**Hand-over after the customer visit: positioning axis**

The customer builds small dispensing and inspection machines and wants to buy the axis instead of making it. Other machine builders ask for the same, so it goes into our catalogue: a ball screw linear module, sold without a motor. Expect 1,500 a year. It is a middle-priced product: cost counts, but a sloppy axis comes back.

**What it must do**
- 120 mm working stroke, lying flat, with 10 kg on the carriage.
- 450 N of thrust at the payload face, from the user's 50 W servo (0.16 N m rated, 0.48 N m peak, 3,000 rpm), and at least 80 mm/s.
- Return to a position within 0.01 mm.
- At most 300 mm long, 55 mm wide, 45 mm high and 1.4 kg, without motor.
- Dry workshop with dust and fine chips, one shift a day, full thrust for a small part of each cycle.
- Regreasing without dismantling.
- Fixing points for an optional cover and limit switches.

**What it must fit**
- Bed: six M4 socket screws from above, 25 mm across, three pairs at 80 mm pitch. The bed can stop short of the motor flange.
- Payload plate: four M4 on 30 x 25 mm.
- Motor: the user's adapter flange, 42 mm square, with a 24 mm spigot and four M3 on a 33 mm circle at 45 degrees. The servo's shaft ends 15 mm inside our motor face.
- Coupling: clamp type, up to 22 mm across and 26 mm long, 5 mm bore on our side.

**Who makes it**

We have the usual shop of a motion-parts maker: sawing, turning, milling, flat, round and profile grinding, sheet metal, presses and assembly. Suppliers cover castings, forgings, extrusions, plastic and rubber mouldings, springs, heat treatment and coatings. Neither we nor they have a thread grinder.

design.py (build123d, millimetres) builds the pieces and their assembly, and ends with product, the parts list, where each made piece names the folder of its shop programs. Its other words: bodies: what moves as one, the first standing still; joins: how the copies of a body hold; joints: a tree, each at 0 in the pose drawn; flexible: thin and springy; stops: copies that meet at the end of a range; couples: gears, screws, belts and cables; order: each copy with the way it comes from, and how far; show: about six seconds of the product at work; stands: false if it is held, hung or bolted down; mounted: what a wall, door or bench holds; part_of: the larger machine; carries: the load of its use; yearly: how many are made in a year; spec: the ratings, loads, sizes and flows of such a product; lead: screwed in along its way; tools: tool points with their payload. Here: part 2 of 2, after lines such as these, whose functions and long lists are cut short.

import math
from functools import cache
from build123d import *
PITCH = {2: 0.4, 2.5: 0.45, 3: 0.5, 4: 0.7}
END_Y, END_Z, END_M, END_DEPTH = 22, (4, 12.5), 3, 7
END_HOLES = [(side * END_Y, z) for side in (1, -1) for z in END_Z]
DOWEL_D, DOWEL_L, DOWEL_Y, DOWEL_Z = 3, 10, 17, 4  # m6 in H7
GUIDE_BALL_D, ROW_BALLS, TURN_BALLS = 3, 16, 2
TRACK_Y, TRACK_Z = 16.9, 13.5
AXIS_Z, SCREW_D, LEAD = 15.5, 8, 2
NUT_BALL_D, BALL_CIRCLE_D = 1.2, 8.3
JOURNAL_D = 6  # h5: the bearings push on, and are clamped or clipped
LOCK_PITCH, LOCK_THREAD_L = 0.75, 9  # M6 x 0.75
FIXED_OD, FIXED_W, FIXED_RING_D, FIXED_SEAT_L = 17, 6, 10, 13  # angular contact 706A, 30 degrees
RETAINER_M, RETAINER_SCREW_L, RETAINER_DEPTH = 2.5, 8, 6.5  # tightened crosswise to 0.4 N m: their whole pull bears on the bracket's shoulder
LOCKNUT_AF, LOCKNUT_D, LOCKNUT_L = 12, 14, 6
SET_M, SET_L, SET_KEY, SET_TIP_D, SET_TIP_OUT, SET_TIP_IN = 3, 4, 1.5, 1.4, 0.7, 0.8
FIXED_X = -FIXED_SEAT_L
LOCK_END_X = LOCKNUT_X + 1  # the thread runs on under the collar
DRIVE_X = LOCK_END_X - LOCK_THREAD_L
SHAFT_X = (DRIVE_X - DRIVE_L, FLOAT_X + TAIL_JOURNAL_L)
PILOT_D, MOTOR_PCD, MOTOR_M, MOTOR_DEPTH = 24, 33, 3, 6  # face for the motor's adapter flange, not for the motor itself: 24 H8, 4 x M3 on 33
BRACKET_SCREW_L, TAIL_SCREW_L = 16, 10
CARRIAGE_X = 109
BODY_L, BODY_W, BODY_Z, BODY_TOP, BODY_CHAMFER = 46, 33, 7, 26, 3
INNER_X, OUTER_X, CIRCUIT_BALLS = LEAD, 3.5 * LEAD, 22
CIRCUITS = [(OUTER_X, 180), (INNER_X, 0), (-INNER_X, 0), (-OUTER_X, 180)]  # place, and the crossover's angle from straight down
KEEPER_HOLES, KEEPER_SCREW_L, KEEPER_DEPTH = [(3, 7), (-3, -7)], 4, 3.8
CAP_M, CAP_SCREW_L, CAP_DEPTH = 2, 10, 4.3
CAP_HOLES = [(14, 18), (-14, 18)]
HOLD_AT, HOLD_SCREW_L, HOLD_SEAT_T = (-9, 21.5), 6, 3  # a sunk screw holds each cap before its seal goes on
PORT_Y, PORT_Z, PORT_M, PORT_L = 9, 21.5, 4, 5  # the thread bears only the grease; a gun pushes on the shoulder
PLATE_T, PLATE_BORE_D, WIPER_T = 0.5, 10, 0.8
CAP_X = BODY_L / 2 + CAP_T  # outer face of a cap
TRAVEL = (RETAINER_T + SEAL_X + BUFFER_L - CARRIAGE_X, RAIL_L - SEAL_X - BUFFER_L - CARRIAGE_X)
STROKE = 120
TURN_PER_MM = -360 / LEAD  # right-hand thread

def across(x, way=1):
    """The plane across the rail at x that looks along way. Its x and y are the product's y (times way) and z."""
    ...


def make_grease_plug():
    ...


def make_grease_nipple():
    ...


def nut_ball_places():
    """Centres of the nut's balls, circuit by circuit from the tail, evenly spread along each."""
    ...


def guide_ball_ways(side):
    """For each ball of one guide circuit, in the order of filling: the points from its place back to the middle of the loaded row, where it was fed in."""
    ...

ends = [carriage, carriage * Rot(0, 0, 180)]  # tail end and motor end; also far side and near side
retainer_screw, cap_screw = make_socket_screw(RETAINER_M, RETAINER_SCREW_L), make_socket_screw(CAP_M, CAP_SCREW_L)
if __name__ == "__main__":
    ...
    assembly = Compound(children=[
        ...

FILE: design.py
        *[end * Location(across(CAP_X + PLATE_T)) * Pos(y, z) * cap_screw for end in ends for y, z in CAP_HOLES],  # Cap screw
        ends[0] * Location(across(CAP_X)) * Pos(PORT_Y, PORT_Z) * make_grease_nipple(),  # Grease nipple-1
        ends[1] * Location(across(CAP_X)) * Pos(PORT_Y, PORT_Z) * make_grease_plug(),  # Grease plug-1
    ])


def copies(name, first, last=None):
    """Names of the copies first to last; with one number, of the first so many."""
    return [f"{name}-{k}" for k in (range(first, last + 1) if last else range(1, first + 1))]


def put(names, way, travel):
    return {"put": names, "from": way, "travel": travel}


def made(name, material, finish, **more):
    return {name: {"folder": name.lower().replace(" ", "_"), "material": material, "finish": finish, **more}}


def thread(male, d, pitch, start, end):
    return {"male": male, "d": d, "pitch": pitch, "from": start, "to": end}


TAIL, MOTOR, FAR, NEAR, BELOW = [1, 0, 0], [-1, 0, 0], [0, 1, 0], [0, -1, 0], [0, 0, -1]
GUIDE_BALLS, NUT_BALLS = 4 * (ROW_BALLS + TURN_BALLS), len(CIRCUITS) * CIRCUIT_BALLS
TAIL_RUN, MOTOR_RUN = SHAFT_X[1] - CARRIAGE_X, CARRIAGE_X - SHAFT_X[0]  # from the carriage off each end of the screw
FIXED_BEARING = "angular contact ball bearing 706A, 6 x 17 x 6, 30 degrees, 2 kN, matched back to back"
BRASS_TIP_SCREW = "set screw with brass tip M3 x 4, socket 1.5"


def feed_guide_ball(name, way):
    """A ball springs in under the retaining wire, and those after it push it round to its place."""
    moves = [b - a for a, b in zip(way, way[1:]) if (b - a).length > 0.01]
    return {"put": [name], "path": [*[list(move) for move in moves], [0, math.copysign(7, way[0].Y), -4]]}


product = {
    "name": "Ball screw linear module 50 x 200",
    "yearly": 1500,
    "part_of": "positioning axis of a machine, which brings the motor with its adapter flange and coupling",
    "pieces": {
        **made("Rail", "bearing steel 100Cr6", "blackened steel"),
        **made("Motor bracket", "aluminium 6061-T6", "black paint"),
        **made("Tail plate", "aluminium 6061-T6", "black paint"),
        **made("Screw shaft", "hardened shaft steel", "ground steel", threads=[thread(True, JOURNAL_D, LOCK_PITCH, [0, 0, DRIVE_X], [0, 0, LOCK_END_X])]),
        **made("Carriage body", "case-hardening steel 16MnCr5", "ground steel"),
        **made("End cap", "acetal (POM)", "black plastic"),
        **made("Turn guide", "acetal (POM)", "black plastic"),
        **made("Top seal", "acetal (POM)", "black plastic"),
        **made("Deflector", "acetal (POM)", "white plastic"),
        **made("End deflector", "acetal (POM)", "white plastic"),
        **made("End seal", "rubber NBR", "black rubber"),
        **made("Seal plate", "steel DC01", "blackened steel"),
        **made("Keeper plate", "steel DC01", "blackened steel"),
        **made("Retaining wire", "spring steel", "steel", flexible=True),
        **made("Bearing retainer", "free-cutting steel 11SMnPb30", "blackened steel"),
        **made("Collar", "steel C45", "ground steel"),
        **made("Locknut", "steel C45", "blackened steel", threads=[thread(False, JOURNAL_D, LOCK_PITCH, [0, 0, 0], [0, 0, LOCKNUT_L])]),
        "Guide ball": {"bought": f"BALL {GUIDE_BALL_D}"},
        "Nut ball": {"bought": f"BALL {NUT_BALL_D}"},
        "Fixed bearing outer ring": {"bought": FIXED_BEARING, "material": "bearing steel", "finish": "steel", "grams": 4.4},
        "Fixed bearing inner ring": {"bought": FIXED_BEARING, "material": "bearing steel", "finish": "steel", "grams": 2},
        "Tail bearing outer ring": {"bought": "BEARING 686"},
        "Tail bearing inner ring": {"bought": "BEARING 686"},
        "Circlip": {"bought": "shaft circlip DIN 471 6 x 0.7, groove 5.7 x 0.8", "material": "spring steel", "finish": "blackened spring steel", "grams": 0.14, "flexible": True},
        "Set screw": {"bought": BRASS_TIP_SCREW, "material": "steel, 45H", "finish": "black steel", "grams": 0.12,
                      "threads": [thread(True, SET_M, PITCH[SET_M], [0, 0, SET_TIP_OUT], [0, 0, SET_L])]},
        "Set screw tip": {"bought": BRASS_TIP_SCREW, "material": "brass", "finish": "brass", "grams": 0.02},
        "Grease nipple": {"bought": "grease nipple M4, straight, cup type", "material": "brass", "finish": "nickel", "grams": 1.5,
                          "threads": [thread(True, PORT_M, PITCH[PORT_M], [0, 0, 0], [0, 0, -PORT_L])]},
        "Grease plug": {"bought": "screw plug M4 x 5, low head with hexagon socket", "material": "steel", "finish": "blackened steel", "grams": 0.65,
                        "threads": [thread(True, PORT_M, PITCH[PORT_M], [0, 0, 0], [0, 0, -PORT_L])]},
        "Dowel": {"bought": f"ISO2338 {DOWEL_D}x{DOWEL_L}"},
        # these screws all go in with medium threadlocker
        "Bracket screw": {"bought": f"ISO4762 M{END_M}x{BRACKET_SCREW_L}", "finish": "blackened steel"},
        "Tail screw": {"bought": f"ISO4762 M{END_M}x{TAIL_SCREW_L}", "finish": "blackened steel"},
        "Retainer screw": {"bought": f"ISO4762 M{RETAINER_M}x{RETAINER_SCREW_L}", "finish": "blackened steel"},
        "Cap screw": {"bought": f"ISO4762 M{CAP_M}x{CAP_SCREW_L}", "finish": "blackened steel"},
        "Inner cap screw": {"bought": f"ISO4762 M{CAP_M}x{HOLD_SCREW_L}", "finish": "blackened steel"},
        "Keeper screw": {"bought": f"ISO7045 M{CAP_M}x{KEEPER_SCREW_L}"},
    },
    "bodies": {
        "frame": ["Rail-1", "Motor bracket-1", "Tail plate-1"],
        "screw": ["Screw shaft-1", *copies("Collar", 2), *copies("Fixed bearing inner ring", 2), "Locknut-1", "Set screw-1", "Set screw tip-1",
                  "Tail bearing inner ring-1", "Circlip-1"],
        "carriage": ["Carriage body-1", "Deflector-1", *copies("End deflector", 2), "Keeper plate-1", *copies("Keeper screw", 2), *copies("Nut ball", NUT_BALLS),
                     *copies("Guide ball", GUIDE_BALLS), *copies("End cap", 2), *copies("Turn guide", 4), *copies("Inner cap screw", 2), *copies("Top seal", 2),
                     *copies("Retaining wire", 2), *copies("Seal plate", 2), *copies("End seal", 2), *copies("Cap screw", 4), "Grease nipple-1", "Grease plug-1"],
    },
    "joins": [
        *[[wire, cap, "snap"] for wire in copies("Retaining wire", 2) for cap in copies("End cap", 2)],
        *[[f"End seal-{k}", f"Seal plate-{k}", "overmould"] for k in (1, 2)],
        *[[guide, f"End cap-{k}", "press"] for k in (1, 2) for guide in copies("Turn guide", 2 * k - 1, 2 * k)],
        ["Circlip-1", "Screw shaft-1", "snap"],
    ],
    "joints": [
        {"name": "screw", "type": "hinge", "on": "frame", "moves": "screw", "at": [FIXED_X + FIXED_W, 0, AXIS_Z], "axis": TAIL,
         "range": [TRAVEL[1] * TURN_PER_MM, TRAVEL[0] * TURN_PER_MM]},
        {"name": "travel", "type": "slide", "on": "frame", "moves": "carriage", "at": [CARRIAGE_X, 0, TRACK_Z], "axis": TAIL, "range": list(TRAVEL)},
    ],
    "couples": [{"follows": "travel", "drive": "screw", "ratio": 1 / TURN_PER_MM, "between": [f"Nut ball-{CIRCUIT_BALLS + CIRCUIT_BALLS // 2 + 1}", "Screw shaft-1"]}],
    "stops": [
        {"joint": "travel", "at": TRAVEL[0], "between": ["End seal-2", "Bearing retainer-1"]},
        {"joint": "travel", "at": TRAVEL[1], "between": ["End seal-1", "Tail plate-1"]},
    ],
    "order": [
        *[{"group": f"cap {k}", "steps": [{"put": [f"End cap-{k}"]}, put(copies("Turn guide", 2 * k - 1, 2 * k), way, 6)]} for k, way in ((1, MOTOR), (2, TAIL))],
        *[{"group": f"seal {k}", "steps": [{"put": [f"Seal plate-{k}"]}, put([f"End seal-{k}"], way, 5)]} for k, way in ((1, TAIL), (2, MOTOR))],
        {"group": "carriage", "steps": [
            {"put": ["Carriage body-1"]},
            put(["Deflector-1"], BELOW, 8),
            put(["Keeper plate-1"], BELOW, 5),
            put(copies("Keeper screw", 2), BELOW, 8),
            put(["End deflector-1"], TAIL, BODY_L / 2),
            put(["End deflector-2"], MOTOR, BODY_L / 2),
            # a loading arbor, a tube 6.8 x 6.1, comes in from the tail: each circuit is filled at its end, and covered by it before the next
            # the screw follows at once, with its tail journal in the arbor, and pushes it out; the arbor is a tool and no piece of the product
            *[{"put": [ball], "path": [[0, -at.Y, AXIS_Z - at.Z], [-BODY_L, 0, 0]]} for ball, at in zip(copies("Nut ball", NUT_BALLS), nut_ball_places())],
            {**put(["Screw shaft-1"], MOTOR, TAIL_RUN + BODY_L), "lead": LEAD, "at": [0, 0, AXIS_Z]},
            # the jaws that hold the body hold both top seals on it, until the caps close over their hooks
            put(["Top seal-1"], FAR, 10),
            put(["Top seal-2"], NEAR, 10),
            put(["@cap 1"], TAIL, TAIL_RUN),
            put(["Inner cap screw-1"], TAIL, 12),
            put(["@cap 2"], MOTOR, MOTOR_RUN),
            put(["Inner cap screw-2"], MOTOR, 12),
            put(["Retaining wire-1"], FAR, 8),
            put(["Retaining wire-2"], NEAR, 8),
            put(["@seal 1"], TAIL, TAIL_RUN),
            put([*copies("Cap screw", 2), "Grease nipple-1"], TAIL, 20),
            put(["@seal 2"], MOTOR, MOTOR_RUN),
            put([*copies("Cap screw", 3, 4), "Grease plug-1"], MOTOR, 20),
            *[feed_guide_ball(ball, way) for ball, way in zip(copies("Guide ball", GUIDE_BALLS), guide_ball_ways(1) + guide_ball_ways(-1))],
        ]},
        {"group": "bracket", "steps": [
            {"put": ["Motor bracket-1"]},
            *[put([f"Fixed bearing outer ring-{k}", f"Fixed bearing inner ring-{k}"], TAIL, 15) for k in (1, 2)],
            put(["Bearing retainer-1"], TAIL, 5),
            put(copies("Retainer screw", 4), TAIL, 12),
        ]},
        {"put": ["Rail-1"]},
        put(copies("Dowel", 2), MOTOR, DOWEL_L),
        put(copies("Dowel", 3, 4), TAIL, DOWEL_L),
        # the carriage is pushed over from a loading dummy of the rail's section, which is no piece of the product
        put(["@carriage"], MOTOR, SHAFT_X[1] + 10),
        put(["Collar-1"], MOTOR, 45),
        put(["@bracket"], MOTOR, 45),
        *[{"put": [screw], "path": [[-BRACKET_SCREW_L - 1, 0, 0], [0, -math.copysign(10, y), 0]]} for screw, (y, z) in zip(copies("Bracket screw", 4), END_HOLES)],
        put(["Collar-2"], MOTOR, 55),
        put(["Locknut-1"], MOTOR, 50),
        {"put": ["Set screw-1", "Set screw tip-1"], "path": [[0, -4, 4], [0, 0, 20]]},
        put(["Tail bearing outer ring-1", "Tail bearing inner ring-1"], TAIL, 10),
        put(["Circlip-1"], TAIL, 5),
        put(["Tail plate-1"], TAIL, 12),
        # the screws of both housings go in loosely; last, the carriage is run up to each housing, so that the nut centres it, and its screws are tightened
        put(copies("Tail screw", 4), TAIL, 18),
    ],
    "tools": [{"on": "Carriage body-1", "at": [CARRIAGE_X, 0, BODY_TOP], "payload_kg": 10}],
    "carries": [{"on": ["Carriage body-1"], "newtons": 100}],
    "stands": False,
    "mounted": ["Rail-1"],
    "show": [
        {"move": {"screw": (sum(TRAVEL) + STROKE) / 2 * TURN_PER_MM}, "seconds": 1.5},
        {"move": {"screw": (sum(TRAVEL) - STROKE) / 2 * TURN_PER_MM}, "seconds": 3},
        {"move": {"screw": 0}, "seconds": 1.5},
    ],
    "spec": {
        "size": [270, 50, 37],
        "grams": 1200,
        # the buyer's 50 W servo: 0.16 N m, and three times that at its peak
        # it has a 40 frame and goes on by the buyer's adapter flange, 42 x 42 x 10: spigot 24 h7 and 4 x M3 on 33 to the bracket, recess 30 H8 and 4 x M4 on 46 to the servo
        # flange and servo reach below the rail's base: the buyer's bed ends under the bracket, or the rail lies on a riser of 6 or more
        "work": [{"drive": "screw", "by": "motor", "out": "travel", "travel": STROKE, "newtons": 450, "rated": 160}],
        "loads": [{"on": "Carriage body-1", "newtons": 450, "way": MOTOR}, {"joint": "screw", "newton_metres": 0.48}],
        "mates": [["Motor bracket-1", f"PCD {MOTOR_PCD}"]],
    },
}
